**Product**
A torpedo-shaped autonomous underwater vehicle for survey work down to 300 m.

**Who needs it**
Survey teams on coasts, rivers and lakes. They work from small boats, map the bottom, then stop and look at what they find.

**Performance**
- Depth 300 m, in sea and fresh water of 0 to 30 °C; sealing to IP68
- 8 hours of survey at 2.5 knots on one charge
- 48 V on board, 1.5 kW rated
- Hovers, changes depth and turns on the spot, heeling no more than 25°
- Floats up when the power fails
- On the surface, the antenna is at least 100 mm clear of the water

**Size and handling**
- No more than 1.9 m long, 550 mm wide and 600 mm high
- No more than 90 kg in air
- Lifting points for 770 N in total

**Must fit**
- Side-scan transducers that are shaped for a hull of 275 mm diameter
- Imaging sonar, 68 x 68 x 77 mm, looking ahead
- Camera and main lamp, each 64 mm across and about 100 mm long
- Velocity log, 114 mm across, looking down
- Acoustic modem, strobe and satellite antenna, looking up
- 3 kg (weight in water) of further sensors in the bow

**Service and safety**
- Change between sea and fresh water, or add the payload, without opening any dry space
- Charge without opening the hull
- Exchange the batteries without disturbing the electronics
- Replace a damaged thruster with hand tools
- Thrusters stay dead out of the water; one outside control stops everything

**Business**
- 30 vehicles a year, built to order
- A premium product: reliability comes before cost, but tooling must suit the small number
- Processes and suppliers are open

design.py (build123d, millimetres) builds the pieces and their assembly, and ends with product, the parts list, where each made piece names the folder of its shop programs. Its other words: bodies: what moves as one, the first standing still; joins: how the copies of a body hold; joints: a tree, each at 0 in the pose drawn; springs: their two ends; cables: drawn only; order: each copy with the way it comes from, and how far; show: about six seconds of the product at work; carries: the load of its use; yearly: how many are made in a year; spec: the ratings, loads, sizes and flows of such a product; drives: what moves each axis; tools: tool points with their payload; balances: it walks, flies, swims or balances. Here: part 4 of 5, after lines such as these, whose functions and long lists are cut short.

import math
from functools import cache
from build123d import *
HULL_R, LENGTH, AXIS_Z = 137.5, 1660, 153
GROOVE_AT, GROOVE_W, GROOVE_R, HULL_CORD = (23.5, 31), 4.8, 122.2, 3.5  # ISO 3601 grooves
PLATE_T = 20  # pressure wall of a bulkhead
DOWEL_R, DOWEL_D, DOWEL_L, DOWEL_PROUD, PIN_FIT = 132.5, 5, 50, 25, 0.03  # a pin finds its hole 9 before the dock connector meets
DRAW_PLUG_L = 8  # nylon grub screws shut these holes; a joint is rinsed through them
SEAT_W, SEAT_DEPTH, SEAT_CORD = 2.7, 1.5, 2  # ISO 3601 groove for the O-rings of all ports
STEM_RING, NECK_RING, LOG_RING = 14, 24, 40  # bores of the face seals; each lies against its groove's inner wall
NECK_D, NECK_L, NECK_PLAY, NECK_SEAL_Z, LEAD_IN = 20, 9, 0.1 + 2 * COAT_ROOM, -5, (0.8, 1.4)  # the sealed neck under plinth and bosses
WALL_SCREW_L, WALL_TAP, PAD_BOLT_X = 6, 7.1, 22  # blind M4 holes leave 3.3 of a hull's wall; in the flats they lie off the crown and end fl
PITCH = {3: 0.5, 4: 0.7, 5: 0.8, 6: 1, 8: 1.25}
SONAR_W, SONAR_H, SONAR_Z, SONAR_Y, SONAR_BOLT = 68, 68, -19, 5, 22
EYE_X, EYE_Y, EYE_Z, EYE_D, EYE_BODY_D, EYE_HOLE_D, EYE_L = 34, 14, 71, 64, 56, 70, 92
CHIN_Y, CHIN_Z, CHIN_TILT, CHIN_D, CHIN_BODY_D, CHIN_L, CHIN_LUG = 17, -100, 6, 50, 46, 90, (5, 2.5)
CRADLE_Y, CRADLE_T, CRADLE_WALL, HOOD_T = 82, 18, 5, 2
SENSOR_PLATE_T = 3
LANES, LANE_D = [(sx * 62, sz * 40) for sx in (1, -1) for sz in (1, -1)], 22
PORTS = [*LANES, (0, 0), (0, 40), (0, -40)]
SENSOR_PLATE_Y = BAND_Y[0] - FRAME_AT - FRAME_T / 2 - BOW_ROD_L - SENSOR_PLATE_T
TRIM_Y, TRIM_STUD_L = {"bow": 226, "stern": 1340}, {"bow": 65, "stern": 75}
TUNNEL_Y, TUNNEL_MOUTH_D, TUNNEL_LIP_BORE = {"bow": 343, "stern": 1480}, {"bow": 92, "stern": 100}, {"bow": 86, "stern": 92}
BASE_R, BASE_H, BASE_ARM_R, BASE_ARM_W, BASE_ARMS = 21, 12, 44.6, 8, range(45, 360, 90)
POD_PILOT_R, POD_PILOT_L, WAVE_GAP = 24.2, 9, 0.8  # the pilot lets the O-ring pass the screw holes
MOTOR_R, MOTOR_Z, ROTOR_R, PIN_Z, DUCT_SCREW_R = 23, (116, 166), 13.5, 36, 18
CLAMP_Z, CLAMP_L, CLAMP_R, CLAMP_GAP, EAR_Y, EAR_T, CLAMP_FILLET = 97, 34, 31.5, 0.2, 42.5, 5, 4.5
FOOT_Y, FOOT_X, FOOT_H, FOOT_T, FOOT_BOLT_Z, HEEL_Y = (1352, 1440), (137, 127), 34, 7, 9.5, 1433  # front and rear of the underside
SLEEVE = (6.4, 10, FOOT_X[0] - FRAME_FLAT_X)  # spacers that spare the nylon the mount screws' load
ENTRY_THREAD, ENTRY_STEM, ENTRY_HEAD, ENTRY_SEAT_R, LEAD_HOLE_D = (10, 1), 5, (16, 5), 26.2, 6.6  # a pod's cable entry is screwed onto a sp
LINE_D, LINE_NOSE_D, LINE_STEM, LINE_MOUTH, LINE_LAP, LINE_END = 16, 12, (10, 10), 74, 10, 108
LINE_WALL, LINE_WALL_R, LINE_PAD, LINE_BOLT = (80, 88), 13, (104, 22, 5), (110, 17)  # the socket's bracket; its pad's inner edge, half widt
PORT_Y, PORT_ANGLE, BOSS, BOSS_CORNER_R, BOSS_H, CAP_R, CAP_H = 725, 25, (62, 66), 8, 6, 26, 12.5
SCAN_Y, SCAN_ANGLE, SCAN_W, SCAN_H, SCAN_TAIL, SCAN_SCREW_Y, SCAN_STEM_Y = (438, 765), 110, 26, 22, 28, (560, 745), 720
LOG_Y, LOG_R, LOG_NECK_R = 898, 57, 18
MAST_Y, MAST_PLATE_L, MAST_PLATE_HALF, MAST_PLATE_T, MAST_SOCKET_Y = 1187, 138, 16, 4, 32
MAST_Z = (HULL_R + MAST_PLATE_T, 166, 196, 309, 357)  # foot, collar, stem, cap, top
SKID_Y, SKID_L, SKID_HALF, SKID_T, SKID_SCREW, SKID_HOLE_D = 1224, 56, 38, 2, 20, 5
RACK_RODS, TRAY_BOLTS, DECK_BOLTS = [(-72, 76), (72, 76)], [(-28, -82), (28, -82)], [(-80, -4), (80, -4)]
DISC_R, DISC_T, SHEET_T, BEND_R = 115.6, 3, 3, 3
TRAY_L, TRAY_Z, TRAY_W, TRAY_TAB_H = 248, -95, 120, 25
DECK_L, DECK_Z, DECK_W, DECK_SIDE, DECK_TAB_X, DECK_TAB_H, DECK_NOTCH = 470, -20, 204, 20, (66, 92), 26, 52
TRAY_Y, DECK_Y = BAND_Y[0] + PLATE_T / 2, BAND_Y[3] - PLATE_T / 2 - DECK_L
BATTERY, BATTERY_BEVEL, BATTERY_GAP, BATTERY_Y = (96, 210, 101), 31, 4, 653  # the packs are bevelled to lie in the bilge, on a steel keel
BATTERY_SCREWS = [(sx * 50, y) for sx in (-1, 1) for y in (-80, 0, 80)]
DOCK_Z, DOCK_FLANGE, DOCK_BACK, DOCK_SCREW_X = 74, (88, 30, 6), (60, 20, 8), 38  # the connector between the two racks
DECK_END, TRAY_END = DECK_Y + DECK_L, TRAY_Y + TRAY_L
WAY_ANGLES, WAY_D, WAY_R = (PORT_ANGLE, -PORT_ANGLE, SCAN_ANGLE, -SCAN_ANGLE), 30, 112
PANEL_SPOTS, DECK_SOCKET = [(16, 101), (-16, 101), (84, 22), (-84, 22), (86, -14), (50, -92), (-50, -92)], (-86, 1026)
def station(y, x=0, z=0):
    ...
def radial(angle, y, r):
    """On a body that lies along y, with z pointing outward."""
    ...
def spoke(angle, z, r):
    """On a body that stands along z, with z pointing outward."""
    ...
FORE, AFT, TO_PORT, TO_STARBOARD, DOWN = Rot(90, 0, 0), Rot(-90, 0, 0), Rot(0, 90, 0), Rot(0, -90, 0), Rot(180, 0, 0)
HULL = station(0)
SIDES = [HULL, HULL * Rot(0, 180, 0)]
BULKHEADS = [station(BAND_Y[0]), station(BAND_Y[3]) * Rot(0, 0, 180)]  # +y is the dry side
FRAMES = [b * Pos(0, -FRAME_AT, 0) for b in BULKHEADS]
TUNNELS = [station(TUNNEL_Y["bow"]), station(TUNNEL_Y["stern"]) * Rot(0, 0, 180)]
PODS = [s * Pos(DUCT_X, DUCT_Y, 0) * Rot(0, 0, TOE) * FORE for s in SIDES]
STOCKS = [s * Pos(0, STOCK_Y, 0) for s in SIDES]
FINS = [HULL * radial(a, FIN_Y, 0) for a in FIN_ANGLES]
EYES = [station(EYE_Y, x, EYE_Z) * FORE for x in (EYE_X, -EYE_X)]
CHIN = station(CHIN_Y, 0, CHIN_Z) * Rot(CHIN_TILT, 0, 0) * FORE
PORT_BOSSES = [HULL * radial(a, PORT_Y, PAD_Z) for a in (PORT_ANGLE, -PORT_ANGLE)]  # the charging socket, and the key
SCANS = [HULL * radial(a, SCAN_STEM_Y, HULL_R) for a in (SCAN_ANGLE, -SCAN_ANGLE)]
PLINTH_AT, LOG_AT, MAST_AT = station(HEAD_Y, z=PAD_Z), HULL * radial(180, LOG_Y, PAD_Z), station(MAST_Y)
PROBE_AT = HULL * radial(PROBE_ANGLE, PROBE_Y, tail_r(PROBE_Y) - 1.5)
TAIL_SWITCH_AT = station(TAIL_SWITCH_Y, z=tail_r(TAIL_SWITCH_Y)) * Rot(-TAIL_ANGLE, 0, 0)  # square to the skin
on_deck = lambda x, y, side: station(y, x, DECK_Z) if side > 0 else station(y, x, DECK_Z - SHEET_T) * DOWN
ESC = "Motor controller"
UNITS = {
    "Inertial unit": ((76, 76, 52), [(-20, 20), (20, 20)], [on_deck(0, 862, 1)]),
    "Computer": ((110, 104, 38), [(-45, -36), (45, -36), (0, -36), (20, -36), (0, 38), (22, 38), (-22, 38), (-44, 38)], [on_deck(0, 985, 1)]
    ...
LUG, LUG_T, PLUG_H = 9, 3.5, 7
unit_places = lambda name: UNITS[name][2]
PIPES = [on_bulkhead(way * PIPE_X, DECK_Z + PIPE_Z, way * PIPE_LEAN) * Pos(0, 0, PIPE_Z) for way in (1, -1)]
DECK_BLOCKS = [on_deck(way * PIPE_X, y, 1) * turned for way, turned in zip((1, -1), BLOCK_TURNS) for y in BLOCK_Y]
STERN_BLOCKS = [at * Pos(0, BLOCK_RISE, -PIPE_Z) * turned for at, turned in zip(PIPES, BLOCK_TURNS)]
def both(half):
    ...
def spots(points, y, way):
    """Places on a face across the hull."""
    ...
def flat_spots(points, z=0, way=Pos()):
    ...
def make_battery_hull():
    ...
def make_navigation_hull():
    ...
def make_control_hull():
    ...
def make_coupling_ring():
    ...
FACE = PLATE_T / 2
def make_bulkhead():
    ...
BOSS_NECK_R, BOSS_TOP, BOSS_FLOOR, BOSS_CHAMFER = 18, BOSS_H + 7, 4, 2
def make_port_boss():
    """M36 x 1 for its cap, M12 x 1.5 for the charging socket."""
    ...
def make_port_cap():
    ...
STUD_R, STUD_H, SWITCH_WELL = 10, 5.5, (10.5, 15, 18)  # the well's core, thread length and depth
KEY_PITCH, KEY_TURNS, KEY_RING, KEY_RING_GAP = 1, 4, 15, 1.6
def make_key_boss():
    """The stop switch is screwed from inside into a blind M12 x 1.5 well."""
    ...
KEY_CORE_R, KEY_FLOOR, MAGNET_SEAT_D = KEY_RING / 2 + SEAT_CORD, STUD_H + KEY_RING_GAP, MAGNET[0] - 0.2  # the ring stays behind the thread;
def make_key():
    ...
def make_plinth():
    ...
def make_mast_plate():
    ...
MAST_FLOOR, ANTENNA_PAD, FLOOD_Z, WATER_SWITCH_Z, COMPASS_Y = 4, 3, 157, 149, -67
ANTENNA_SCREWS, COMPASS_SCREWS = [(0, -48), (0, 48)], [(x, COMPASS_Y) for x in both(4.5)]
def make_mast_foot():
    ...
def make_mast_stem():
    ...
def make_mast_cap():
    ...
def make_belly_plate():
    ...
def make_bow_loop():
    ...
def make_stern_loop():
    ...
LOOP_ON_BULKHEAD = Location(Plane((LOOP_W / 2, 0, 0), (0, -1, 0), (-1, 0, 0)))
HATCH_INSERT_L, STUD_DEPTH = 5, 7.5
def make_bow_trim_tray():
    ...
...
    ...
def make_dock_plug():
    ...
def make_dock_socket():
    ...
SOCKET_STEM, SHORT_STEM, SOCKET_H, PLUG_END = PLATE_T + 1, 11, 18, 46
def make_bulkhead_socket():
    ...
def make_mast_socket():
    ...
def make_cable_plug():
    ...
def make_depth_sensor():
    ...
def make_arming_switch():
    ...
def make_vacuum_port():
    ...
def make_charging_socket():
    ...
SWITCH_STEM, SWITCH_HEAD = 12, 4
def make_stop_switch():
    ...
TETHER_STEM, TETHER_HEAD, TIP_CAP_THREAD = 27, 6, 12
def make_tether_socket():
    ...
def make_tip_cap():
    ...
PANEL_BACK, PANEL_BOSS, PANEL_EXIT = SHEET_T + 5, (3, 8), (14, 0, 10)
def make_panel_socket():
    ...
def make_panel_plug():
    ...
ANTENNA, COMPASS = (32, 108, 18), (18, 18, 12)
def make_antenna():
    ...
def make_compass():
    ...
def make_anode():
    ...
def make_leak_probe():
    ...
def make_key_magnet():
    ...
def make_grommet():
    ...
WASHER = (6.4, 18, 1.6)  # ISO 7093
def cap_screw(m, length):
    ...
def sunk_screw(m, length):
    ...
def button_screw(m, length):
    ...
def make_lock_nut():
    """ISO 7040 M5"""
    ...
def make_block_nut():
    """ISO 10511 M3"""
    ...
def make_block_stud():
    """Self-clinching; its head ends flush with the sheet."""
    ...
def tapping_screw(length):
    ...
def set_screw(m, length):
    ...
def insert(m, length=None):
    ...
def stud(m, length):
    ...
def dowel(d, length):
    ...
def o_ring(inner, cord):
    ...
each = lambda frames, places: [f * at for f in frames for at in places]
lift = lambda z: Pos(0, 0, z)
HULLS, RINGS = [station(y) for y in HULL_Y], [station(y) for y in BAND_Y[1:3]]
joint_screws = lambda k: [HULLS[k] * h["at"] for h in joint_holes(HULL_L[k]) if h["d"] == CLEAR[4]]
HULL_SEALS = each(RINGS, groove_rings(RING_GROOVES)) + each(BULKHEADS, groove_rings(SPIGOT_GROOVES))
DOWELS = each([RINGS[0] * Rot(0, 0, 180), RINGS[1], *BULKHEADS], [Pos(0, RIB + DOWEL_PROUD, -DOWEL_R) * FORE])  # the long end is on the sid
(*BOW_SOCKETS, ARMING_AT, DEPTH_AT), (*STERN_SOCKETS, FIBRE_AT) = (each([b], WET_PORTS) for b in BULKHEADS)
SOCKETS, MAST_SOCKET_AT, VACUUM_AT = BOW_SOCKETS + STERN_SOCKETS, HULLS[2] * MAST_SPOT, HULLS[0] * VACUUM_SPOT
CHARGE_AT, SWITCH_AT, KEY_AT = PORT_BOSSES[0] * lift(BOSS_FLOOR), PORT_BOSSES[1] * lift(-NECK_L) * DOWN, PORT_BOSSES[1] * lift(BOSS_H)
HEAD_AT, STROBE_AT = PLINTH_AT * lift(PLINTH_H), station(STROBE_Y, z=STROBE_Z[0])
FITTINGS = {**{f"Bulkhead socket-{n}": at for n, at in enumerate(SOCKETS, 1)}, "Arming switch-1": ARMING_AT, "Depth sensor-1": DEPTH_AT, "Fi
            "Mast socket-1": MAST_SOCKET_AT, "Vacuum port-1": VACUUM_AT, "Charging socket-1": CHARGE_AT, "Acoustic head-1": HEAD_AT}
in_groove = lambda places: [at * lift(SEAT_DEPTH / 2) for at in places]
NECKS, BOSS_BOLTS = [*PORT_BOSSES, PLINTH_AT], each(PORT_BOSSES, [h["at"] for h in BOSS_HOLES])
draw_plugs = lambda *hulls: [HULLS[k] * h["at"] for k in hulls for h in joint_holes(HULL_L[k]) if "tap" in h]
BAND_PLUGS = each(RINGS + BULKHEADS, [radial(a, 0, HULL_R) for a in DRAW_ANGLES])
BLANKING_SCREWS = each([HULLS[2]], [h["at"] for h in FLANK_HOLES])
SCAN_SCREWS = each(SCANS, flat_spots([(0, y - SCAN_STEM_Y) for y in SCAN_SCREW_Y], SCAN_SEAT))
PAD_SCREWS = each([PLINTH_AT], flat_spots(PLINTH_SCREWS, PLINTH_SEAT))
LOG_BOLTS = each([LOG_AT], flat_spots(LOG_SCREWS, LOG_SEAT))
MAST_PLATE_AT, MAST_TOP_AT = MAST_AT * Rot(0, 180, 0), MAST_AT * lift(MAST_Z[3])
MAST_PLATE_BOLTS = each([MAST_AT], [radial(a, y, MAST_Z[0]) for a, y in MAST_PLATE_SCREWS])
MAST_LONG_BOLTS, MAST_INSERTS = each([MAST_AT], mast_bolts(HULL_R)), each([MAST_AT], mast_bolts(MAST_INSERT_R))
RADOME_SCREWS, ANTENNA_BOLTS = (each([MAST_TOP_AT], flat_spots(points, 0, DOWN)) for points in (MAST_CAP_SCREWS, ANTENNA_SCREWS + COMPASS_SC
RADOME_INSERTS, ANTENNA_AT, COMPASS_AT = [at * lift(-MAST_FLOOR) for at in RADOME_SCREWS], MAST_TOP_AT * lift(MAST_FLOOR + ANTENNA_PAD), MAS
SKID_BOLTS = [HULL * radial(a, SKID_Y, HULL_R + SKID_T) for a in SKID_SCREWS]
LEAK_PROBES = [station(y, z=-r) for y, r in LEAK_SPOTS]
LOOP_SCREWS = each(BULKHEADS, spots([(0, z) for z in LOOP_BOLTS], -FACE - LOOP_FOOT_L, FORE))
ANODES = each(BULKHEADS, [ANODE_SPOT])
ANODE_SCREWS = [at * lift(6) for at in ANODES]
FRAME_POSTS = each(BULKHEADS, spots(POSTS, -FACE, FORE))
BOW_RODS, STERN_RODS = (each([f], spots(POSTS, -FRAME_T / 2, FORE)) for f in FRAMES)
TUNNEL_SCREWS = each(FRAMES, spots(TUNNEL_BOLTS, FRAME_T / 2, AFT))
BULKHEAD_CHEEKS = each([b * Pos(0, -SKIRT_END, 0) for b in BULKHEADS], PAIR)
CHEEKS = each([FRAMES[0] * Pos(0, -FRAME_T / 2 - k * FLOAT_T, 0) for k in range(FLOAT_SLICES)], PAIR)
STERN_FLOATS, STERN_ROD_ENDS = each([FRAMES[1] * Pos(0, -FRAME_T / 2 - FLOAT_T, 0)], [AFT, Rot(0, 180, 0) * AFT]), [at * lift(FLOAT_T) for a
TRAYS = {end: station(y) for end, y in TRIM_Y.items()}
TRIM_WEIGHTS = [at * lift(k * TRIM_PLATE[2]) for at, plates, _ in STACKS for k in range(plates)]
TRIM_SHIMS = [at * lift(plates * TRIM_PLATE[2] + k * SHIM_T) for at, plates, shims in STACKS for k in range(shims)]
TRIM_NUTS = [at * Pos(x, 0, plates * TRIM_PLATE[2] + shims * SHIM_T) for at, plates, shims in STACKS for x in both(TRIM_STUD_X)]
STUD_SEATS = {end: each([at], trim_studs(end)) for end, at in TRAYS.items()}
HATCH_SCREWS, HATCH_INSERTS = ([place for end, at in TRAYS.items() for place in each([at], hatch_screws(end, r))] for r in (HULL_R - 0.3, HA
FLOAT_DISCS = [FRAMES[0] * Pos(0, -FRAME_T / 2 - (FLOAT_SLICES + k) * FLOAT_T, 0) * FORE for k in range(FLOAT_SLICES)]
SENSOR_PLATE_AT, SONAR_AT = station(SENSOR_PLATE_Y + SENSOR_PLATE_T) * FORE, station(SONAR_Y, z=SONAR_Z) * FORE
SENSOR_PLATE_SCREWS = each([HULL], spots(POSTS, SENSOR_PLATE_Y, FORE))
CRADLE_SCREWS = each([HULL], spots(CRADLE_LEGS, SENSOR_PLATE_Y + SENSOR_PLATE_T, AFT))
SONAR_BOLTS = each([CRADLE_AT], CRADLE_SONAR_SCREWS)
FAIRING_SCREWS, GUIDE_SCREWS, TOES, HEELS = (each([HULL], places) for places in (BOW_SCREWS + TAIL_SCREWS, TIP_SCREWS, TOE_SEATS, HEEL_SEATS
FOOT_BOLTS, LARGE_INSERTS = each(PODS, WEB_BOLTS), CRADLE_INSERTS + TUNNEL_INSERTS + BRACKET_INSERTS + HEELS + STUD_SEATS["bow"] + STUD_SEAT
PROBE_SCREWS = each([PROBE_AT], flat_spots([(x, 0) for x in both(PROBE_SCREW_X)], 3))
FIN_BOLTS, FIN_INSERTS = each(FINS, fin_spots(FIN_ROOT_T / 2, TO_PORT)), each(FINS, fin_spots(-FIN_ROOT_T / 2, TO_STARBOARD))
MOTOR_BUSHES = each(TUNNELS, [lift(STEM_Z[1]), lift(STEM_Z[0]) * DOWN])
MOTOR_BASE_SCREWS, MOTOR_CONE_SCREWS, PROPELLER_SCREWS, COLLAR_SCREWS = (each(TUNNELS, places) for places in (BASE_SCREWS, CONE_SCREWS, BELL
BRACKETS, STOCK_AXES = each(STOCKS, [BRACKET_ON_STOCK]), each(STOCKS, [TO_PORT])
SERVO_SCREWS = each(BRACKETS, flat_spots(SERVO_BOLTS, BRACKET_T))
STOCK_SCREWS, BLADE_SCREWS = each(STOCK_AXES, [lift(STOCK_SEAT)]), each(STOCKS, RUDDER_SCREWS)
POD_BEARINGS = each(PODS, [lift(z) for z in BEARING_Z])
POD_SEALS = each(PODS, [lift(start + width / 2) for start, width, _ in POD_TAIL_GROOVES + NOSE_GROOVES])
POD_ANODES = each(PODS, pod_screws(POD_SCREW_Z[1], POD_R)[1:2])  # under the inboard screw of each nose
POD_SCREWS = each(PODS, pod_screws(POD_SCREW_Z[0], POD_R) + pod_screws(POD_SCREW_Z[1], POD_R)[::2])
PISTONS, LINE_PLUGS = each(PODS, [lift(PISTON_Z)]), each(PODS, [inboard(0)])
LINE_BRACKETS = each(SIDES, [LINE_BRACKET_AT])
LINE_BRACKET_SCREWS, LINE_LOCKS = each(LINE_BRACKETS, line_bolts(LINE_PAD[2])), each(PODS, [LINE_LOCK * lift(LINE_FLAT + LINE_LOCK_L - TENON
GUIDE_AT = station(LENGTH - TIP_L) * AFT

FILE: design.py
TETHER_AT = GUIDE_AT * lift(GUIDE_INSIDE[0][1]) * DOWN
DUCT_SCREWS, DRIVE_PINS = each(PODS, duct_screws(DUCT_SEAT_Z)), each(PODS, [spoke(0, PIN_Z, -8)])
POD_PENETRATORS = each(PODS, [ENTRY_HOLE["at"]])
CLAMP_CAPS = each(PODS, [Rot(0, 0, 180)])
CLAMP_BOLTS = each(CLAMP_CAPS, [h["at"] for h in CAP_SINKS])
RACK_DISCS = [station(TRAY_END + DISC_T) * FORE, station(DECK_Y) * FORE]
BATTERY_RODS, DECK_RODS = (each([b], spots(RACK_RODS, FACE, AFT)) for b in BULKHEADS)
RACK_SCREWS = each([HULL], [*spots(TRAY_BOLTS, TRAY_Y + SHEET_T, AFT), *spots(DECK_BOLTS, DECK_END - SHEET_T, FORE)])
DISC_SCREWS = each([HULL], [*spots(TRAY_BOLTS, TRAY_END + DISC_T, AFT), *spots(DECK_BOLTS, DECK_Y - DISC_T, FORE)])
DISC_NUTS = [at * lift(-DISC_T - SHEET_T) * DOWN for at in DISC_SCREWS]
DOCKS = [station(TRAY_END + DISC_T, z=DOCK_Z) * AFT, station(DECK_Y - DISC_T, z=DOCK_Z) * FORE]
DOCK_BOLTS = each(DOCKS, flat_spots([(x, 0) for x in both(DOCK_SCREW_X)], -DISC_T, DOWN))
ROD_SCREWS = each([HULL], [*spots(RACK_RODS, TRAY_END + DISC_T, AFT), *spots(RACK_RODS, DECK_Y - DISC_T, FORE)])
KEEL_AT = station(BATTERY_Y, z=TRAY_Z - SHEET_T) * DOWN
BATTERY_BOLTS, KEEL_BOLTS = (each([KEEL_AT], places) for places in (flat_spots(BATTERY_SCREWS), [h["at"] for h in KEEL_HOLES]))
BOARD_SCREWS = [at * lift(SPACER_H + BOARD_T) for at in SPACERS]
GROMMET_PLACES = [station(y, x, DECK_Z - SHEET_T) for x, y in GROMMETS]
# Each hull lead: its rack disc, its socket there, and the point at which it comes past the disc.
LEAD_R, BILGE_Z = WAY_R - 3, DISC_FLATS[0] - 3.5
HULL_LEADS = {"charge": (0, PANEL_SPOTS[0], way_spot(PORT_ANGLE, LEAD_R)), "key": (0, PANEL_SPOTS[1], way_spot(-PORT_ANGLE, LEAD_R)),
              "port scan": (0, PANEL_SPOTS[2], way_spot(SCAN_ANGLE, LEAD_R + 1)), "starboard scan": (0, PANEL_SPOTS[3], way_spot(-SCAN_ANGLE, LEAD_R + 1)),
              "battery leak": (0, PANEL_SPOTS[4], way_spot(SCAN_ANGLE + 3, LEAD_R)), "head": (1, PANEL_SPOTS[0], way_spot(PORT_ANGLE, LEAD_R)),
              "navigation leak": (1, PANEL_SPOTS[5], (24, BILGE_Z)), "log": (1, PANEL_SPOTS[6], (-20, BILGE_Z))}
DISC_FACES = [(TRAY_END + DISC_T, 1), (DECK_Y - DISC_T, -1)]  # station, and the way that the open face looks
PANELS = {name: HULL * Location(Plane((x, DISC_FACES[disc][0], z), (to_x - x, 0, to_z - z), (0, DISC_FACES[disc][1], 0))) for name, (disc, (x, z), (to_x, to_z)) in HULL_LEADS.items()}
PANELS["control leak"] = on_deck(*DECK_SOCKET, -1) * Rot(0, 0, -90)

if __name__ == "__main__":
    assembly = Compound(children=[
        HULLS[1] * make_navigation_hull(),  # Navigation hull-1
        HULLS[0] * make_battery_hull(),  # Battery hull-1
        HULLS[2] * make_control_hull(),  # Control hull-1
        *[at * make_coupling_ring() for at in RINGS],  # Coupling ring
        *[at * make_bulkhead() for at in BULKHEADS],  # Bulkhead
        *[at * o_ring(244, HULL_CORD) for at in HULL_SEALS],  # Hull seal
        *[at * dowel(DOWEL_D, DOWEL_L) for at in DOWELS],  # Alignment pin
        *[at * sunk_screw(4, 16) for at in joint_screws(0) + joint_screws(2)],  # Hull screw
        *[at * sunk_screw(4, 16) for at in joint_screws(1)],  # Dark hull screw
        *[at * set_screw(6, DRAW_PLUG_L) for at in draw_plugs(0, 2)],  # Hull plug
        *[at * set_screw(6, DRAW_PLUG_L) for at in draw_plugs(1)],  # Dark hull plug
        *[at * set_screw(6, DRAW_PLUG_L) for at in BAND_PLUGS],  # Band plug
        *[at * sunk_screw(3, 6) for at in BLANKING_SCREWS],  # Blanking screw
        PORT_BOSSES[0] * make_port_boss(),  # Port boss-1
        PORT_BOSSES[0] * lift(BOSS_H) * make_port_cap(),  # Port cap-1
        PORT_BOSSES[0] * lift(BOSS_H + SEAT_DEPTH / 2) * o_ring(2 * BOSS_NECK_R, SEAT_CORD),  # Cap seal-1
        CHARGE_AT * make_charging_socket(),  # Charging socket-1
        PORT_BOSSES[1] * make_key_boss(),  # Key boss-1
        SWITCH_AT * make_stop_switch(),  # Stop switch-1
        KEY_AT * lift(STUD_H + KEY_RING_GAP / 2) * o_ring(KEY_RING, SEAT_CORD),  # Key ring-1
        KEY_AT * make_key(),  # Key-1
        KEY_AT * lift(KEY_FLOOR) * make_key_magnet(),  # Key magnet-1
        *[at * sunk_screw(4, 12) for at in BOSS_BOLTS],  # Boss screw
        VACUUM_AT * make_vacuum_port(),  # Vacuum port-1
        *[at * o_ring(STEM_RING, SEAT_CORD) for at in in_groove(FITTINGS.values())],  # Stem seal
        *[at * o_ring(NECK_RING, SEAT_CORD) for at in in_groove(NECKS)],  # Boss seal
        *[at * lift(NECK_SEAL_Z) * o_ring(17, SEAT_CORD) for at in NECKS],  # Neck seal
        *[at * make_side_scan() for at in SCANS],  # Side-scan bar
        *[at * lift(-6) * o_ring(9.5, 1.5) for at in SCANS],  # Side-scan seal
        *[at * cap_screw(4, 20) for at in SCAN_SCREWS],  # Side-scan screw
        PLINTH_AT * make_plinth(),  # Plinth-1
        *[at * cap_screw(4, 16) for at in PAD_SCREWS],  # Plinth screw
        HEAD_AT * make_acoustic_head(),  # Acoustic head-1
        STROBE_AT * make_strobe(),  # Strobe-1
        STROBE_AT * make_strobe_lens(),  # Strobe lens-1
        STROBE_AT * lift(SEAT_DEPTH / 2) * o_ring(STEM_RING, SEAT_CORD),  # Strobe seal-1
        LOG_AT * make_velocity_log(),  # Velocity log-1
        LOG_AT * lift(NECK_SEAL_Z) * o_ring(33, SEAT_CORD),  # Log seal-1
        LOG_AT * lift(SEAT_DEPTH / 2) * o_ring(LOG_RING, SEAT_CORD),  # Log face seal-1
        *[at * cap_screw(4, 10) for at in LOG_BOLTS],  # Log screw
        MAST_SOCKET_AT * make_mast_socket(),  # Mast socket-1
        MAST_PLATE_AT * make_mast_plate(),  # Mast plate-1
        MAST_AT * lift(MAST_Z[0]) * make_mast_foot(),  # Mast foot-1
        MAST_AT * lift(MAST_Z[1]) * make_mast_stem(),  # Mast stem-1
        MAST_TOP_AT * lift(MAST_FLOOR) * make_mast_cap(),  # Mast cap-1
        ANTENNA_AT * make_antenna(),  # Antenna-1
        COMPASS_AT * make_compass(),  # Compass-1
        *[at * make_water_switch() for at in (WATER_SWITCH_AT, UPPER_SWITCH_AT)],  # Water switch
        *[at * sunk_screw(4, 10) for at in MAST_PLATE_BOLTS],  # Mast plate screw
        *[at * sunk_screw(4, 35) for at in MAST_LONG_BOLTS],  # Mast screw
        *[at * insert(4) for at in MAST_INSERTS + RADOME_INSERTS],  # Mast insert
        *[at * cap_screw(4, 10) for at in RADOME_SCREWS],  # Mast cap screw
        *[at * cap_screw(3, 10) for at in ANTENNA_BOLTS],  # Antenna screw
        station(SKID_Y) * make_belly_plate(),  # Belly plate-1
        *[at * button_screw(4, 8) for at in SKID_BOLTS],  # Belly screw
        *[at * make_leak_probe() for at in LEAK_PROBES],  # Leak probe

        *[at * make_bulkhead_socket() for at in SOCKETS],  # Bulkhead socket
        *[at * make_cable_plug() for at in SOCKETS + [MAST_SOCKET_AT]],  # Cable plug
        FIBRE_AT * make_bulkhead_socket(),  # Fibre socket-1
        FIBRE_AT * make_cable_plug(),  # Fibre plug-1
        DEPTH_AT * make_depth_sensor(),  # Depth sensor-1
        ARMING_AT * make_arming_switch(),  # Arming switch-1
        *[at * make_anode() for at in ANODES],  # Anode
        *[at * cap_screw(6, 16) for at in ANODE_SCREWS],  # Anode screw
        BULKHEADS[0] * LOOP_ON_BULKHEAD * make_bow_loop(),  # Bow loop-1
        BULKHEADS[1] * LOOP_ON_BULKHEAD * make_stern_loop(),  # Stern loop-1
        *[at * cap_screw(8, 40) for at in LOOP_SCREWS],  # Loop screw

        TRAY_AT * make_battery_tray(),  # Battery tray-1
        *[at * make_battery() for at in BATTERIES],  # Battery
        *[at * cap_screw(5, 12) for at in BATTERY_BOLTS],  # Battery screw
        KEEL_AT * make_keel_bar(),  # Keel bar-1
        *[at * sunk_screw(5, 25) for at in KEEL_BOLTS],  # Keel screw
        *[at * make_battery_rod() for at in BATTERY_RODS],  # Battery rod
        DECK_AT * make_deck(),  # Deck-1
        *[at * make_deck_rod() for at in DECK_RODS],  # Deck rod
        *[at * make_rack_disc() for at in RACK_DISCS],  # Rack disc
        *[at * cap_screw(5, 12) for at in RACK_SCREWS],  # Rack screw
        *[at * cap_screw(5, 14) for at in DISC_SCREWS],  # Disc screw
        *[at * make_lock_nut() for at in DISC_NUTS],  # Disc nut
        DOCKS[0] * make_dock_plug(),  # Dock plug-1
        DOCKS[1] * make_dock_socket(),  # Dock socket-1
        *[at * cap_screw(4, 8) for at in DOCK_BOLTS],  # Dock screw
        *[at * make_panel_socket() for at in PANELS.values()],  # Panel socket
        *[at * make_panel_plug() for at in PANELS.values()],  # Panel plug
        *[at * cap_screw(6, 12) for at in ROD_SCREWS + SENSOR_PLATE_SCREWS],  # Rod screw
        *[at * boxed_unit("Inertial unit") for at in unit_places("Inertial unit")],  # Inertial unit
        *[at * boxed_unit("Computer") for at in unit_places("Computer")],  # Computer
        *[at * boxed_unit("Ethernet switch") for at in unit_places("Ethernet switch")],  # Ethernet switch
        *[at * boxed_unit("Contactor") for at in unit_places("Contactor")],  # Contactor
        *[at * boxed_unit("Converter 12 V") for at in unit_places("Converter 12 V")],  # Converter 12 V
        *[at * boxed_unit("Converter 24 V") for at in unit_places("Converter 24 V")],  # Converter 24 V
        *[at * boxed_unit("Converter 7 V") for at in unit_places("Converter 7 V")],  # Converter 7 V
        *[at * boxed_unit("Motor controller") for at in unit_places("Motor controller")],  # Motor controller
        *[at * cap_screw(3, 6) for at in DECK_SCREWS],  # Deck screw
        *[at * cap_screw(3, 8) for at in CONTROLLER_SCREWS],  # Controller screw
        *[at * lift(-SHEET_T) * sleeve(3, SPACER_D, SPACER_L) for at in SPACERS],  # Spacer
        board_at("Power board") * make_power_board(),  # Power board-1
        board_at("Control board") * make_control_board(),  # Control board-1
        *[at * cap_screw(3, 6) for at in BOARD_SCREWS],  # Board screw
        *[at * make_grommet() for at in GROMMET_PLACES],  # Grommet
        *[at * make_heat_block() for at in DECK_BLOCKS + STERN_BLOCKS],  # Heat block
        *[at * make_heat_pipe() for at in PIPES],  # Heat pipe

        *[at * make_block_stud() for at in BLOCK_STUDS],  # Block stud
        *[at * make_block_nut() for at in BLOCK_NUTS],  # Block nut
        *[at * cap_screw(3, 20) for at in BLOCK_SCREWS],  # Block screw

        *[at * make_frame_post() for at in FRAME_POSTS],  # Frame post
        FRAMES[0] * make_bow_frame_ring(),  # Bow frame ring-1
        FRAMES[1] * make_frame_ring(),  # Frame ring-1
        *[at * make_bow_rod() for at in BOW_RODS],  # Bow rod
        *[at * make_stern_rod() for at in STERN_RODS],  # Stern rod
        *[at * make_stern_float() for at in STERN_FLOATS],  # Stern float
        *[at * lift(-FLOAT_H) * make_tail_float() for at in STERN_FLOATS],  # Tail float
        *[at * lift(-2 * FLOAT_H) * make_tip_float() for at in STERN_FLOATS],  # Tip float
        *[at * sleeve(*WASHER) for at in STERN_ROD_ENDS],  # Float washer
        *[at * lift(WASHER[2]) * cap_screw(6, 12) for at in STERN_ROD_ENDS],  # Float screw
        TRAYS["bow"] * make_bow_trim_tray(),  # Bow trim tray-1
        TRAYS["stern"] * make_stern_trim_tray(),  # Stern trim tray-1
        *[at * make_trim_weight() for at in TRIM_WEIGHTS],  # Trim weight
        *[at * make_trim_shim() for at in TRIM_SHIMS],  # Trim shim
        *[at * lift(TRIM_STUD_L["bow"] - STUD_DEPTH) * stud(5, TRIM_STUD_L["bow"]) for at in STUD_SEATS["bow"]],  # Bow stud
        *[at * lift(TRIM_STUD_L["stern"] - STUD_DEPTH) * stud(5, TRIM_STUD_L["stern"]) for at in STUD_SEATS["stern"]],  # Stern stud
        *[at * make_lock_nut() for at in TRIM_NUTS],  # Trim nut
        *[at * insert(4, HATCH_INSERT_L) for at in HATCH_INSERTS],  # Tray insert
        *[at * sunk_screw(4, 8) for at in HATCH_SCREWS],  # Tray screw
        *[at * make_bulkhead_cheek() for at in BULKHEAD_CHEEKS],  # Bulkhead cheek
        *[at * make_float_cheek() for at in CHEEKS],  # Float cheek
        *[at * make_float_disc() for at in FLOAT_DISCS],  # Float disc
        SENSOR_PLATE_AT * make_sensor_plate(),  # Sensor plate-1
        SENSOR_PLATE_AT * lift(SENSOR_PLATE_T) * make_nose_float(),  # Nose float-1
        CRADLE_AT * make_sensor_cradle(),  # Sensor cradle-1
        *[at * cap_screw(5, 12) for at in CRADLE_SCREWS],  # Cradle screw
        *[at * insert(5) for at in LARGE_INSERTS],  # Large insert
        SONAR_AT * make_sonar(),  # Sonar-1
        *[at * cap_screw(4, 25) for at in SONAR_BOLTS],  # Sonar screw
        EYES[0] * make_camera(),  # Camera-1
        EYES[0] * make_camera_dome(),  # Camera dome-1
        EYES[1] * make_upper_lamp(),  # Upper lamp-1
        CHIN * make_lower_lamp(),  # Lower lamp-1
        *[at * cap_screw(4, 16) for at in RING_SCREWS],  # Ring screw
        *[at * insert(4) for at in RING_INSERTS],  # Insert
        HULL * make_bow_fairing(),  # Bow fairing-1
        HULL * make_tail_cone(),  # Tail cone-1
        *[at * Pos(0, TUNNEL_Y["bow"], 0) * make_bow_lip() for at in SIDES],  # Bow lip
        *[at * Pos(0, TUNNEL_Y["stern"], 0) * make_stern_lip() for at in SIDES],  # Stern lip
        *[at * sunk_screw(4, 16) for at in FAIRING_SCREWS],  # Fairing screw
        PROBE_AT * make_probe(),  # Probe-1
        *[at * tapping_screw(9.5) for at in PROBE_SCREWS],  # Probe screw
        TAIL_SWITCH_AT * make_tail_switch(),  # Tail switch-1
        GUIDE_AT * make_fibre_guide(),  # Fibre guide-1
        TETHER_AT * make_tether_socket(),  # Tether socket-1
        GUIDE_AT * lift(GUIDE_FLOOR) * make_tip_cap(),  # Tip cap-1
        *[at * cap_screw(3, 16) for at in GUIDE_SCREWS],  # Guide screw
        *[at * make_fin_root() for at in FINS],  # Fin root
        *[at * FIN_IN_ROOT * make_fin() for at in FINS],  # Fin
        *[at * sunk_screw(3, 14) for at in FIN_BOLTS],  # Fin screw
        *[at * insert(3) for at in FIN_INSERTS],  # Small insert

        TUNNELS[0] * make_bow_tunnel(),  # Bow tunnel-1
        TUNNELS[1] * make_stern_tunnel(),  # Stern tunnel-1
        *[at * sunk_screw(5, 25) for at in TUNNEL_SCREWS],  # Tunnel screw
        *[at * make_motor_base() for at in TUNNELS],  # Motor base
        *[at * make_bearing_tube() for at in TUNNELS],  # Bearing tube
        *[at * make_motor_bush() for at in MOTOR_BUSHES],  # Motor bush
        *[at * make_tunnel_stator() for at in TUNNELS],  # Tunnel stator
        *[at * make_tunnel_rotor() for at in TUNNELS],  # Tunnel rotor
        *[at * make_shaft_collar() for at in TUNNELS],  # Shaft collar
        *[at * set_screw(3, 3) for at in COLLAR_SCREWS],  # Collar screw
        *[at * make_tunnel_propeller() for at in TUNNELS],  # Tunnel propeller
        *[at * cap_screw(3, 6) for at in PROPELLER_SCREWS],  # Propeller screw
        *[at * make_motor_cone() for at in TUNNELS],  # Motor cone
        *[at * tapping_screw(13) for at in MOTOR_CONE_SCREWS + MOTOR_BASE_SCREWS],  # Motor screw

        *[at * make_servo_bracket() for at in BRACKETS],  # Servo bracket
        *[at * sunk_screw(5, 16) for at in BRACKET_SCREWS],  # Bracket screw
        *[at * make_stock_bush() for at in BRACKETS],  # Stock bush
        *[at * make_servo_case() for at in STOCKS],  # Servo case
        *[at * make_servo_output() for at in STOCK_AXES],  # Servo output
        *[at * sunk_screw(3, 10) for at in SERVO_SCREWS],  # Servo screw
        *[at * make_rudder_stock() for at in STOCK_AXES],  # Rudder stock
        *[at * cap_screw(3, 30) for at in STOCK_SCREWS],  # Stock screw
        *[at * make_rudder() for at in STOCKS],  # Rudder
        *[at * sunk_screw(3, 16) for at in BLADE_SCREWS],  # Rudder screw

        *[at * FOOT_AT * make_mount_foot() for at in SIDES],  # Mount foot
        *[at * make_thruster_mount() for at in PODS],  # Thruster mount
        *[at * sunk_screw(4, 20) for at in FOOT_BOLTS],  # Web screw
        *[at * lift(-SLEEVE[2]) * sleeve(*SLEEVE) for at in TOES],  # Mount sleeve
        *[at * lift(FOOT_T) * button_screw(6, 25) for at in TOES],  # Toe screw
        *[at * lift(FOOT_T) * button_screw(5, 16) for at in HEELS],  # Heel screw
        *[at * make_clamp_cap() for at in CLAMP_CAPS],  # Clamp cap
        *[at * sunk_screw(3, 10) for at in CLAMP_BOLTS],  # Clamp screw
        *[at * make_pod_tube() for at in PODS],  # Pod tube
        *[at * make_pod_nose() for at in PODS],  # Pod nose
        *[at * make_pod_tail() for at in PODS],  # Pod tail
        *[at * o_ring(44, SEAT_CORD) for at in POD_SEALS],  # Pod seal
        *[at * sunk_screw(3, 8) for at in POD_SCREWS],  # Pod screw
        *[at * make_pod_anode() for at in POD_ANODES],  # Pod anode
        *[at * lift(POD_ANODE_H) * sunk_screw(3, 12) for at in POD_ANODES],  # Pod anode screw
        *[at * make_compensator_piston() for at in PISTONS],  # Compensator piston
        *[at * lift(PISTON_SEAL_Z) * o_ring(15, SEAT_CORD) for at in PISTONS],  # Piston seal
        *[at * lift(SPRING_Z[0]) * sleeve(SPRING_D - 2 * SPRING_WIRE, SPRING_D, SPRING_Z[1] - SPRING_Z[0]) for at in PODS],  # Compensator spring
        *[at * VALVE_SPOT * make_fill_valve() for at in PODS],  # Fill valve
        *[at * FILL_SPOT * button_screw(5, FILL_SCREW_L) for at in PODS],  # Fill screw
        *[at * BLEED_SPOT * sunk_screw(3, 6) for at in PODS],  # Bleed screw
        *[at * make_line_plug() for at in LINE_PLUGS],  # Line plug
        *[at * set_screw(3, LINE_LOCK_L) for at in LINE_LOCKS],  # Plug screw
        *[at * make_line_socket() for at in LINE_PLUGS],  # Line socket
        *[at * lift(LINE_WALL[1]) * make_socket_nut() for at in LINE_PLUGS],  # Socket nut
        *[at * make_socket_bracket() for at in LINE_BRACKETS],  # Socket bracket
        *[at * cap_screw(4, 12) for at in LINE_BRACKET_SCREWS],  # Socket screw
        *[at * make_pod_penetrator() for at in POD_PENETRATORS],  # Pod penetrator
        *[at * lift(ENTRY_GROOVE[1] / 2) * o_ring(ENTRY_THREAD[0], ENTRY_CORD) for at in POD_PENETRATORS],  # Entry seal
        *[at * make_main_stator() for at in PODS],  # Main stator
        *[at * make_main_rotor() for at in PODS],  # Main rotor
        *[at * make_propeller_shaft() for at in PODS],  # Propeller shaft
        *[at * make_bearing_inner() for at in POD_BEARINGS],  # Bearing inner ring
        *[at * make_bearing_outer() for at in POD_BEARINGS],  # Bearing outer ring
        *[at * lift(WAVE_Z) * sleeve(17, 21.6, WAVE_GAP) for at in PODS],  # Wave washer
        *[at * lift(SEAL_SEAT[0]) * make_shaft_seal() for at in PODS],  # Shaft seal
        *[at * lift(SEAL_SEAT[0] - CLIP_T) * make_seal_circlip() for at in PODS],  # Seal circlip
        *[at * make_duct() for at in PODS],  # Duct
        *[at * cap_screw(3, 12) for at in DUCT_SCREWS],  # Duct screw
        *[at * dowel(3, 16) for at in DRIVE_PINS],  # Drive pin
        PODS[0] * make_port_propeller(),  # Port propeller-1
        PODS[1] * make_starboard_propeller(),  # Starboard propeller-1
        *[at * make_spinner() for at in PODS],  # Spinner
        *[at * SPINNER_LOCK * set_screw(3, 6) for at in PODS],  # Spinner screw
    ])


# ======== Cables. Points are (x, y, height from the axis); corners are rounded to three diameters.
def lead(d, *points, finish="black rubber"):
    corners, bend = [Vector(p) + (0, 0, AXIS_Z) for p in points], 3.2 * d
    ways = [(b - a).normalized() for a, b in zip(corners, corners[1:])]
    path = [(corners[0], ways[0])]
    for corner, before, after in zip(corners[1:], ways, ways[1:]):
        half = math.radians(before.get_angle(after)) / 2
        for at, way in ((corner - before * bend * math.tan(half), before), (corner + after * bend * math.tan(half), after)):
            if (at - path[-1][0]).length > 0.5:
                path.append((at, way))
    path.append((corners[-1], ways[-1]))
    return {"d": d, "finish": finish, "through": [["hull", [round(v, 2) for v in at], [round(v, 3) for v in way]] for at, way in path]}


spot = lambda place, x=0, y=0, z=0: tuple((HULL.inverse() * place * Pos(x, y, z)).position)
jack = lambda name, k, copy=0: spot(unit_places(name)[copy], *UNITS[name][1][k], UNITS[name][0][2] + PLUG_H)
power = lambda ref: spot(board_at("Power board"), *POWER_PLUGS[ref], BOARD_T)
control = lambda ref: spot(board_at("Control board"), *CONTROL_PLUGS[ref], BOARD_T)
rise = lambda end, level: [end, (end[0], end[1], level)]
drop = lambda end, level: rise(end, level)[::-1]
hop = lambda d, a, b, level, *via, **more: lead(d, *rise(a, level), *[(x, y, level) for x, y in via], *drop(b, level), **more)
BOW_WET, BOW_DRY, STERN_WET, STERN_DRY = TRAY_Y - PLATE_T - PLUG_END, TRAY_Y - PLATE_T + SOCKET_STEM, DECK_END + PLATE_T + PLUG_END, DECK_END + PLATE_T - SOCKET_STEM
DOCK_ENDS = (TRAY_END - DOCK_BACK[2], DECK_Y + DOCK_BACK[2])
DOCK_POLES = {"starboard pack": (-23, 70), "lower lamp": (-12, 70), "bow motor": (0, 70), "sonar": (12, 70), "port pack": (23, 70), "starboard scan": (-26, 80), "stop": (-19, 80),
              "upper lamp": (-12, 80), "depth": (-4, 80), "arming": (3, 80), "camera": (10, 80), "leak": (18, 80), "port scan": (26, 80)}
to_dock = lambda name, run=16: [(DOCK_POLES[name][0], DOCK_ENDS[0] - back, DOCK_POLES[name][1]) for back in (run, 0)]
from_dock = lambda name, run=20: [(DOCK_POLES[name][0], DOCK_ENDS[1] + ahead, DOCK_POLES[name][1]) for ahead in (0, run)]
from_bow = lambda x, z, name: [(x, BOW_DRY, z), (x, BOW_DRY + 15, z), *to_dock(name, DOCK_ENDS[0] - BOW_DRY - 15)]
service = lambda pack, k: spot(BATTERIES[pack], *BATTERY_SERVICE[k], BATTERY[2] + 3)
to_stern = lambda x, z, run=20: [(x, STERN_DRY - run, z), (x, STERN_DRY, z)]
to_bow_plug = lambda x, z: [(x, SENSOR_PLATE_Y - 8, z), (x, BOW_WET, z)]
through_deck = lambda k, dx, dy, low, high: [(GROMMETS[k][0] + dx, GROMMETS[k][1] + dy, z) for z in (low, high)]
RED, BLUE, GREY = {"finish": "red rubber"}, {"finish": "blue rubber"}, {"finish": "grey rubber"}
to_esc = lambda copy, k, run: [(x, y - back, z) for x, y, z in [jack(ESC, k, copy)] for back in (run, 0)]
from_esc = lambda copy, k, run: to_esc(copy, k, run)[::-1]
behind = lambda name, run, x=0: [spot(PANELS[name], x, 0, -PANEL_BACK - back) for back in (0, run)]
on_wall = lambda angle, y, r: spot(HULL * radial(angle, y, r))
POD_LOOP = [(22, 1374, 40), (22, 1416, 40), (62, 1416, 40)]
CAP_LEAD_Z = MAST_Z[4] - 15
MAST_SLACK = [(0, MAST_Y + y, z) for y, z in ((-26, MAST_Z[1]), (3, MAST_Z[1]), (3, 240), (MAST_SOCKET_Y, 240))]


def to_panel(name):
    """Along the hull's wall, past the rack disc, and into the plug on the disc's open face."""
    disc, _, (x, z) = HULL_LEADS[name]
    y, way = DISC_FACES[disc]
    return [(x, y - way * 28, z), (x, y + way * PANEL_EXIT[2], z), spot(PANELS[name], *PANEL_EXIT)]


def from_wall(place, z, name):
    """In from a fitting's stem, to the radius at which its lead passes the rack disc."""
    return [spot(place, z=z), spot(place, z=z - math.hypot(*spot(place, z=z)[::2]) + math.hypot(*HULL_LEADS[name][2])), *to_panel(name)]


# The loops let the tail cone be drawn off its seat, and the mast be lifted, before anything is unplugged.
WET_CABLES = [
    lead(5, spot(EYES[0], z=-EYE_L - 8), spot(EYES[0], z=-EYE_L - 20), *to_bow_plug(*LANES[0])),
    lead(5, spot(EYES[1], z=-EYE_L - 8), spot(EYES[1], z=-EYE_L - 20), *to_bow_plug(*LANES[2])),
    lead(6, (0, CRADLE_Y + 12, SONAR_Z), (0, CRADLE_Y + 34, SONAR_Z), *to_bow_plug(*LANES[1])),
    lead(5, spot(CHIN, z=-CHIN_L - 8), spot(CHIN, z=-CHIN_L - 25), (LANES[3][0], 136, LANES[3][1]), (LANES[3][0], BOW_WET, LANES[3][1])),
    *[lead(5, spot(t, 0, 15, BASE_H / 2), spot(t, 0, 60, BASE_H / 2), spot(t, 0, 95, 0), (0, y, 0)) for t, y in zip(TUNNELS, (BOW_WET, STERN_WET))],
    *[lead(6, spot(entry, z=ENTRY_HEAD[1]), spot(line, z=LINE_START)) for entry, line in zip(POD_PENETRATORS, LINE_PLUGS)],
    *[lead(6, spot(line, z=LINE_END), spot(line, z=180), *[(way * x, y, way * z) for x, y, z in POD_LOOP], (way * 62, STERN_WET, way * 40)) for line, way in zip(LINE_PLUGS, (1, -1))],
    *[lead(2, spot(pod, ENTRY_STEM - ENTRY_SEAT_R, y, CLAMP_Z), spot(pod, -14.7, y, CLAMP_Z), spot(pod, -14.7, y, MOTOR_Z[0] - 3), **phase)
      for pod in PODS for y, phase in ((-3.15, RED), (-1.05, BLUE), (1.05, GREY), (3.15, {}))],
    *[lead(4, spot(s, *SERVO_LEAD), (way * 20, 1546, -way * 24), (way * 48, 1524, -way * 30), (way * 62, 1500, -way * 40), (way * 62, STERN_WET, -way * 40)) for s, way in zip(STOCKS, (1, -1))],
    lead(3, spot(PROBE_AT), spot(PROBE_AT, z=-34), (40, 1350, 72), (12, 1380, 76), (12, 1418, 76), (12, 1418, -70), (12, 1386, -70), (12, 1386, 20), (0, 1386, 40), (0, STERN_WET, 40)),
    lead(2, spot(TAIL_SWITCH_AT, z=-7), spot(TAIL_SWITCH_AT, z=-20), (20, 1560, 46), (54, 1515, 40), (54, 1426, 40), (-6, 1426, 40), (-6, 1426, -80), (-6, 1396, -80), (-6, 1396, 50),
         (0, 1366, 42.6), (0, STERN_WET, 42.6), **GREY),  # beside the probe's lead, in the same plug
    lead(3, (0, STERN_WET, -40), (0, 1370, -40), (-12, 1382, -20), (-12, 1382, 76), (-12, 1404, 76), (-12, 1404, -52), (-49.5, 1430, -52), (-49.5, 1515, -52), (0, 1570, -46), (0, 1596, 0),
         spot(TETHER_AT, z=TETHER_HEAD), **BLUE),
    lead(4, spot(ANTENNA_AT, y=MAST_SLACK[0][1] - MAST_Y), *MAST_SLACK, spot(MAST_SOCKET_AT, z=PLUG_END)),
    lead(2, spot(WATER_SWITCH_AT, z=-7), spot(WATER_SWITCH_AT, z=-20), (0, MAST_Y - 32, 180), spot(ANTENNA_AT, y=-32), **GREY),
    lead(2, spot(UPPER_SWITCH_AT, z=-7), *rise(spot(UPPER_SWITCH_AT, z=-14), CAP_LEAD_Z), *drop(spot(ANTENNA_AT, 0, 42, ANTENNA[2]), CAP_LEAD_Z), **GREY),
    hop(2, spot(COMPASS_AT, 0, COMPASS_Y, COMPASS[2]), spot(ANTENNA_AT, 0, -44, ANTENNA[2]), CAP_LEAD_Z, **GREY),
]
HULL_CABLES = [
    lead(4, *from_wall(CHARGE_AT, -SHORT_STEM, "charge"), **RED),
    lead(3, *from_wall(SWITCH_AT * DOWN, -SWITCH_HEAD, "key"), **RED),
    *[lead(3, *from_wall(bar, -14, f"{hand} scan"), **GREY) for bar, hand in zip(SCANS, ("port", "starboard"))],
    lead(2, spot(LEAK_PROBES[0], 0, 14, 3), spot(LEAK_PROBES[0], 0, 26, 3), on_wall(160, 655, 125), on_wall(140, 680, 122), on_wall(120, 705, 121), *to_panel("battery leak"), **GREY),
    lead(4, *from_wall(HEAD_AT, -14, "head"), **GREY),
    lead(3, spot(LOG_AT, z=-LOG_NECK_L), (0, LOG_Y, BILGE_Z), *to_panel("log"), **GREY),
    lead(2, spot(LEAK_PROBES[1], 0, -14, 3), spot(LEAK_PROBES[1], 0, -26, 3), (24, 930, -116), *to_panel("navigation leak"), **GREY),
    lead(2, spot(LEAK_PROBES[2], 0, -14, 3), spot(LEAK_PROBES[2], 0, -26, 3), (-50, 1120, -96), spot(PANELS["control leak"], 44, 0, PANEL_EXIT[2]), spot(PANELS["control leak"], *PANEL_EXIT), **GREY),
    lead(4, spot(MAST_SOCKET_AT, z=-SHORT_STEM), spot(MAST_SOCKET_AT, z=-36), *drop(jack("Computer", 4), 96)),
]

SUPPLY_CABLES = [
    *[lead(7, *rise(spot(pack, *BATTERY_POWER, BATTERY[2] + PLUG_H), 60), *to_dock(f"{hand} pack", 30), **RED) for pack, hand in zip(BATTERIES, ("port", "starboard"))],
    *[lead(7, *from_dock(f"{hand} pack", 16), (*GROMMETS[k], 36), (*GROMMETS[k], -70), *drop(power(j), -70), **RED) for hand, k, j in (("port", 3, "J2"), ("starboard", 4, "J1"))],
    lead(4, *behind("charge", 40), *drop(service(0, 0), 92), **RED),
    lead(3, *behind("key", 40, 2), *drop(service(1, 1), 92), **RED),
    hop(4, service(0, 1), service(1, 0), 30, **RED),
    hop(7, power("J3"), jack("Contactor", 0), -94, **RED),
    *[lead(5, *rise(power(f"J{4 + k}"), -84), *via, *to_esc(k, 0, 20), **RED)
      for k, via in enumerate(([(-31, 1190, -84)], [(-10, 1237, -84), (-10, 1237, 40)], [(22, 1190, -84)], [(31, 1190, -84)]))],
    hop(3, power("J10"), jack("Converter 12 V", 0), -62, **RED),
    hop(3, power("J9"), jack("Converter 24 V", 0), -62, (-38, 996), (-38, 1026), **RED),
    hop(3, power("J8"), jack("Converter 7 V", 0), -66, (40, 978), (40, 1030), **RED),
    lead(3, *rise(jack("Converter 12 V", 1), -60), *through_deck(1, -3, -3, -60, 45), *drop(jack("Computer", 7), 45), **RED),
    lead(3, *rise(jack("Converter 24 V", 1), -60), *through_deck(1, 3, -2, -60, 28), *drop(jack("Ethernet switch", 4), 28), **RED),
    lead(3, *rise(jack("Converter 24 V", 2), -68), *through_deck(1, 0, 4, -68, 20), *drop(control("J1"), 20), **RED),
    lead(3, *rise(jack("Converter 7 V", 1), -60), *through_deck(2, -3, 2, -60, 30), (68, 1175, 30), *drop(control("J2"), 30), **RED),
    lead(5, *from_esc(0, 3, 19), *to_stern(-62, -40, 41)),
    lead(4, *from_bow(0, 0, "bow motor")),
    lead(4, *from_esc(1, 3, 30), (8, 1160, 76), (8, 930, 76), *from_dock("bow motor", 44)[::-1]),
    lead(4, *from_esc(2, 3, 14), *to_stern(0, 0, 36)),
    lead(5, *from_esc(3, 3, 19), *to_stern(62, 40, 41)),
]
SIGNAL_CABLES = [
    *[lead(4, *from_bow(*lane, name), **BLUE) for lane, name in zip(LANES, ("camera", "sonar"))],
    *[lead(3, *from_bow(*lane, name), **GREY) for lane, name in zip([*LANES[2:], *PORTS[5:]], ("upper lamp", "lower lamp", "arming", "depth"))],
    lead(3, *behind("key", 22, -2), *to_dock("stop", 19), **GREY),
    *[lead(3, *behind(f"{hand} scan", 18), (way * 84, 744, 61), (way * 54, 742, 61), *to_dock(f"{hand} scan", 18), **GREY) for way, hand in ((1, "port"), (-1, "starboard"))],
    lead(2, *behind("battery leak", 7), (94, 761, 14), (92, 732, 24), (90, 732, 61), (54, 730, 61), *to_dock("leak", 26), **GREY),
    *[lead(4, *from_dock(name), (x, 900, z), *drop(jack("Ethernet switch", k), z), **BLUE) for name, x, z, k in (("camera", 36, 84, 0), ("sonar", 20, 70, 1))],
    *[lead(3, *from_dock(name), (x, 900, z), *drop(control(j), z), **GREY) for name, x, z, j in (
        ("upper lamp", -44, 86, "J6"), ("lower lamp", -30, 70, "J7"), ("depth", -10, 80, "J11"), ("stop", -20, 80, "J5"), ("arming", 14, 90, "J15"))],
    *[lead(3, *from_dock(f"{hand} scan"), *drop(jack("Computer", k), 62), **GREY) for hand, k in (("port", 1), ("starboard", 0))],
    lead(4, *behind("head", 60), *drop(jack("Computer", 2), 96), **GREY),
    lead(3, *behind("log", 50), *through_deck(0, -3, -2, -72, 58), *drop(jack("Inertial unit", 0), 58), **GREY),
    hop(3, jack("Inertial unit", 1), jack("Computer", 3), 56, **GREY),
    hop(4, jack("Computer", 5), jack("Ethernet switch", 2), 44, **BLUE),
    hop(3, jack("Computer", 6), control("J3"), 54, **GREY),
    lead(3, *rise(jack("Contactor", 1), -88), (86, 900, -60), (86, 1090, -60), *through_deck(2, 3, -2, -60, 18), (56, 1140, 18), *drop(control("J4"), 18), **GREY),
    lead(2, *rise(control("J10"), 20), (-40, 1246, 20), *to_esc(0, 2, 11), **GREY),
    *[lead(2, *from_esc(*a, 8), *to_esc(*b, 8), **GREY) for a, b in (((0, 1), (1, 1)), ((1, 2), (3, 2)), ((3, 1), (2, 1)))],
    lead(3, *rise(control("J8"), 20), (54, 1250, 20), *to_stern(62, -40, 29), **GREY),
    lead(3, *rise(control("J9"), 40), (-56, 1240, 40), *to_stern(-62, 40), **GREY),
    lead(3, *rise(control("J12"), 40), (0, STERN_DRY, 40), **GREY),
    lead(3, *rise(jack("Ethernet switch", 3), 44), (30, 1160, 44), (9, 1232, 44), (9, 1244, -20), *to_stern(0, -40, 24), **BLUE),
    lead(2, *from_dock("leak", 12), (28, 900, 90), *drop(control("J13"), 90), **GREY),
    lead(2, *behind("navigation leak", 24), (72, 880, -84), *through_deck(3, 4.8, 0, -66, 50), (60, 1140, 50), *drop(control("J13"), 50), **GREY),
    lead(2, *behind("control leak", 50), (-60, 1140, 35), *drop(control("J13"), 35), **GREY),
]


# ======== Pieces
def made(material, finish, *names, **more):
    return {n: {"folder": n.lower().replace(" ", "_"), "material": material, "finish": finish, **more} for n in names}


def a4(size, finish="stainless steel"):
    """A fastener in A4 stainless."""
    return {"bought": size, "material": "stainless steel 316", "finish": finish}


def unit(what, grams, finish="black plastic", material="aluminium 6061-T6", threads=()):
    return {"bought": what, "grams": grams, "finish": finish, "material": material, **({"threads": list(threads)} if threads else {})}


def thread(male, d, pitch, start, end, x=0, y=0):
    return {"male": male, "d": d, "pitch": pitch, "from": [x, y, start], "to": [x, y, end]}


def tapped_at(place, m, depth):
    return {"male": False, "d": m, "pitch": PITCH[m], "from": list(place.position), "to": list((place * lift(-depth)).position)}


ALLOY, SHEET, STEEL = "aluminium 6061-T6", "aluminium 5052-H32", "stainless steel 316"
YELLOW, DARK, BLACK, PALE, RED_PAINT = "#fbdc1e paint", "#4a4a4c paint", "#222224 paint", "#c9c9cb paint", "#f5301e paint"
nbr = lambda size: {"bought": "ORING " + size, "material": "rubber NBR"}
m12 = lambda length: thread(True, 12, 1.5, 0, -length)
SERVO = "subsea servo 7.4 V 5 N m, 250:1, absolute encoder, 6 mm hexagon output, double shaft seal, 400 m"
MAIN_MOTOR = "frameless brushless motor 46 x 50, 48 V 400 W, with Hall sensors and neodymium magnets"
TUNNEL_MOTOR = "wet outer-rotor brushless motor 40 x 29, 48 V 220 W, nine potted teeth, twelve coated magnets, 316 shaft"
CAMERA, STROBE = "subsea camera 24 V 5 W, Ethernet, 500 m", "subsea strobe beacon with its own protected lithium cell, 500 m"
WET_SOCKET, WET_PLUG = thread(True, 14, 1, 9, SOCKET_H), thread(False, 14, 1, 9, SOCKET_H)
PIECES = {
    **made(ALLOY, YELLOW, "Battery hull", "Control hull"), **made(ALLOY, DARK, "Navigation hull"),
    **made(ALLOY, "aluminium", "Coupling ring", "Bulkhead", "Frame ring", "Bow frame ring", "Battery rod", "Deck rod", "Bow rod", "Stern rod", "Frame post", "Servo bracket"),
    **made(ALLOY, YELLOW, "Port boss", "Key boss"),
    **made(ALLOY, BLACK, "Port cap", "Plinth", "Pod tube", "Pod nose", "Pod tail", "Thruster mount", "Mount foot", "Clamp cap", "Bow loop", "Stern loop"),
    **made(STEEL, "stainless steel", "Rudder stock", "Propeller shaft", "Bearing tube", "Trim weight", "Trim shim", "Keel bar"),
    **made(SHEET, "aluminium", "Battery tray", "Deck", "Rack disc"), **made(SHEET, BLACK, "Sensor plate", "Belly plate"), **made(SHEET, YELLOW, "Mast plate"),
    # The foam is closed-cell PVC of the 500 m grade, 250 kg/m3: 12.2 litres of it weigh 3.1 kg.
    **made("foam", "#d8cfa8 plastic", "Nose float", "Float disc", "Float cheek", "Bulkhead cheek", "Stern float", "Tail float", "Tip float"),
    **made("acetal (POM)", "#c9c9cb plastic", "Fin"), **made("acetal (POM)", "black plastic", "Spinner", "Fibre guide", "Key", "Compensator piston"),
    **made("PA12", YELLOW, "Bow fairing", "Tail cone", inside=BLACK), **made("PA12", YELLOW, "Bow trim tray", "Stern trim tray"),
    **made("PA12", RED_PAINT, "Mast foot", "Mast stem", "Mast cap"), **made("PA12", PALE, "Fin root", "Rudder"),
    **made("PA12", "black plastic", "Sensor cradle", "Bow tunnel", "Stern tunnel", "Bow lip", "Stern lip", "Motor base", "Motor cone", "Tunnel propeller",
           "Socket bracket", "Duct", "Port propeller", "Starboard propeller"),
    **made("FR4", "green plastic", "Power board", "Control board"),
    **made(ALLOY, "aluminium", "Heat block"),

    "Sonar": unit("imaging sonar 900 kHz 24 V 15 W, Ethernet, 300 m", 560, DARK, threads=[thread(False, 4, 0.7, SONAR_Y - CRADLE_Y, SONAR_Y - CRADLE_Y + 9, x, y) for x, y in SONAR_SCREWS]),
    "Camera": unit(CAMERA, 370, DARK), "Camera dome": unit(CAMERA, 10, "#15151a plastic", "glass"),
    "Upper lamp": unit("subsea LED lamp 24 V 20 W, 500 m", 380, DARK), "Lower lamp": unit("subsea LED lamp 24 V 12 W, 500 m", 240, DARK),
    "Side-scan bar": unit("side-scan transducer 450 kHz, potted, for a 275 hull", 330, "#303032 plastic", "TPU"),
    "Acoustic head": unit("acoustic modem and USBL head 12 V 10 W, 300 m", 420, BLACK, threads=[m12(14)]),
    "Strobe": unit(STROBE, 150, BLACK, threads=[thread(True, 4, 0.7, 0, -WALL_SCREW_L)]), "Strobe lens": unit(STROBE, 30, "#3a3a3e plastic", "PC"),
    "Velocity log": unit("Doppler velocity log 1 MHz 12 V 3 W, 300 m", 420, BLACK),
    "Antenna": unit("potted GNSS, Wi-Fi and radio antenna module 5 V, 500 m", 95, material="TPU", threads=[thread(False, 3, 0.5, 0, 8, x, y) for x, y in ANTENNA_SCREWS]),
    "Compass": unit("potted three-axis magnetometer 5 V, 500 m", 7, material="TPU", threads=[thread(False, 3, 0.5, 0, 8, x, y) for x, y in COMPASS_SCREWS]),
    "Water switch": unit("water contact sensor 5 V", 5, "stainless steel", STEEL), "Probe": unit("temperature and conductivity sensor 5 V, 500 m", 15, material="acetal (POM)"),
    "Depth sensor": unit("pressure sensor 50 bar 5 V, M12", 45, "stainless steel", STEEL, [m12(SOCKET_STEM)]),
    "Arming switch": unit("optical level switch M12, 24 V 0.5 A, on when wet, 50 bar", 40, "stainless steel", STEEL, [m12(SOCKET_STEM)]),
    "Tail switch": unit("potted optical level switch with lead, 24 V 0.5 A, on when wet, 50 bar", 4, "stainless steel", STEEL),
    "Vacuum port": unit("vacuum test port with plug and pressure relief valve, M12", 35, "stainless steel", STEEL, [m12(SHORT_STEM)]),
    "Leak probe": unit("leak sensor pad 3.3 V", 3, "green plastic", "FR4"),
    "Bulkhead socket": unit("keyed wet bulkhead connector M12, 8 poles 15 A, with potted tails inside", 42, "stainless steel", STEEL, [m12(SOCKET_STEM), WET_SOCKET]),
    "Mast socket": unit("keyed wet bulkhead connector M12, short, 8 poles, with potted tails inside", 34, "stainless steel", STEEL, [m12(SHORT_STEM), WET_SOCKET]),
    "Cable plug": unit("keyed field-wireable wet cable plug with locking sleeve and strain relief, 8 poles 15 A", 14, material="acetal (POM)", threads=[WET_PLUG]),
    "Fibre socket": unit("optical bulkhead connector M12, one single-mode fibre, 500 m", 42, "stainless steel", STEEL, [m12(SOCKET_STEM), WET_SOCKET]),
    "Fibre plug": unit("optical cable plug with locking sleeve, one single-mode fibre, 500 m", 14, material="acetal (POM)", threads=[WET_PLUG]),
    "Tether socket": unit("optical panel connector M12 for a tether of 200 N, one single-mode fibre, 500 m", 30, "stainless steel", STEEL, [m12(TETHER_STEM)]),
    "Tip cap": unit("blanking cap M12 for an optical connector", 4, material="acetal (POM)", threads=[thread(False, 12, 1.5, 0, TIP_CAP_THREAD)]),
    "Line plug": unit("keyed field-wireable wet blind-mate plug, 8 poles 15 A", 9, material="acetal (POM)"),
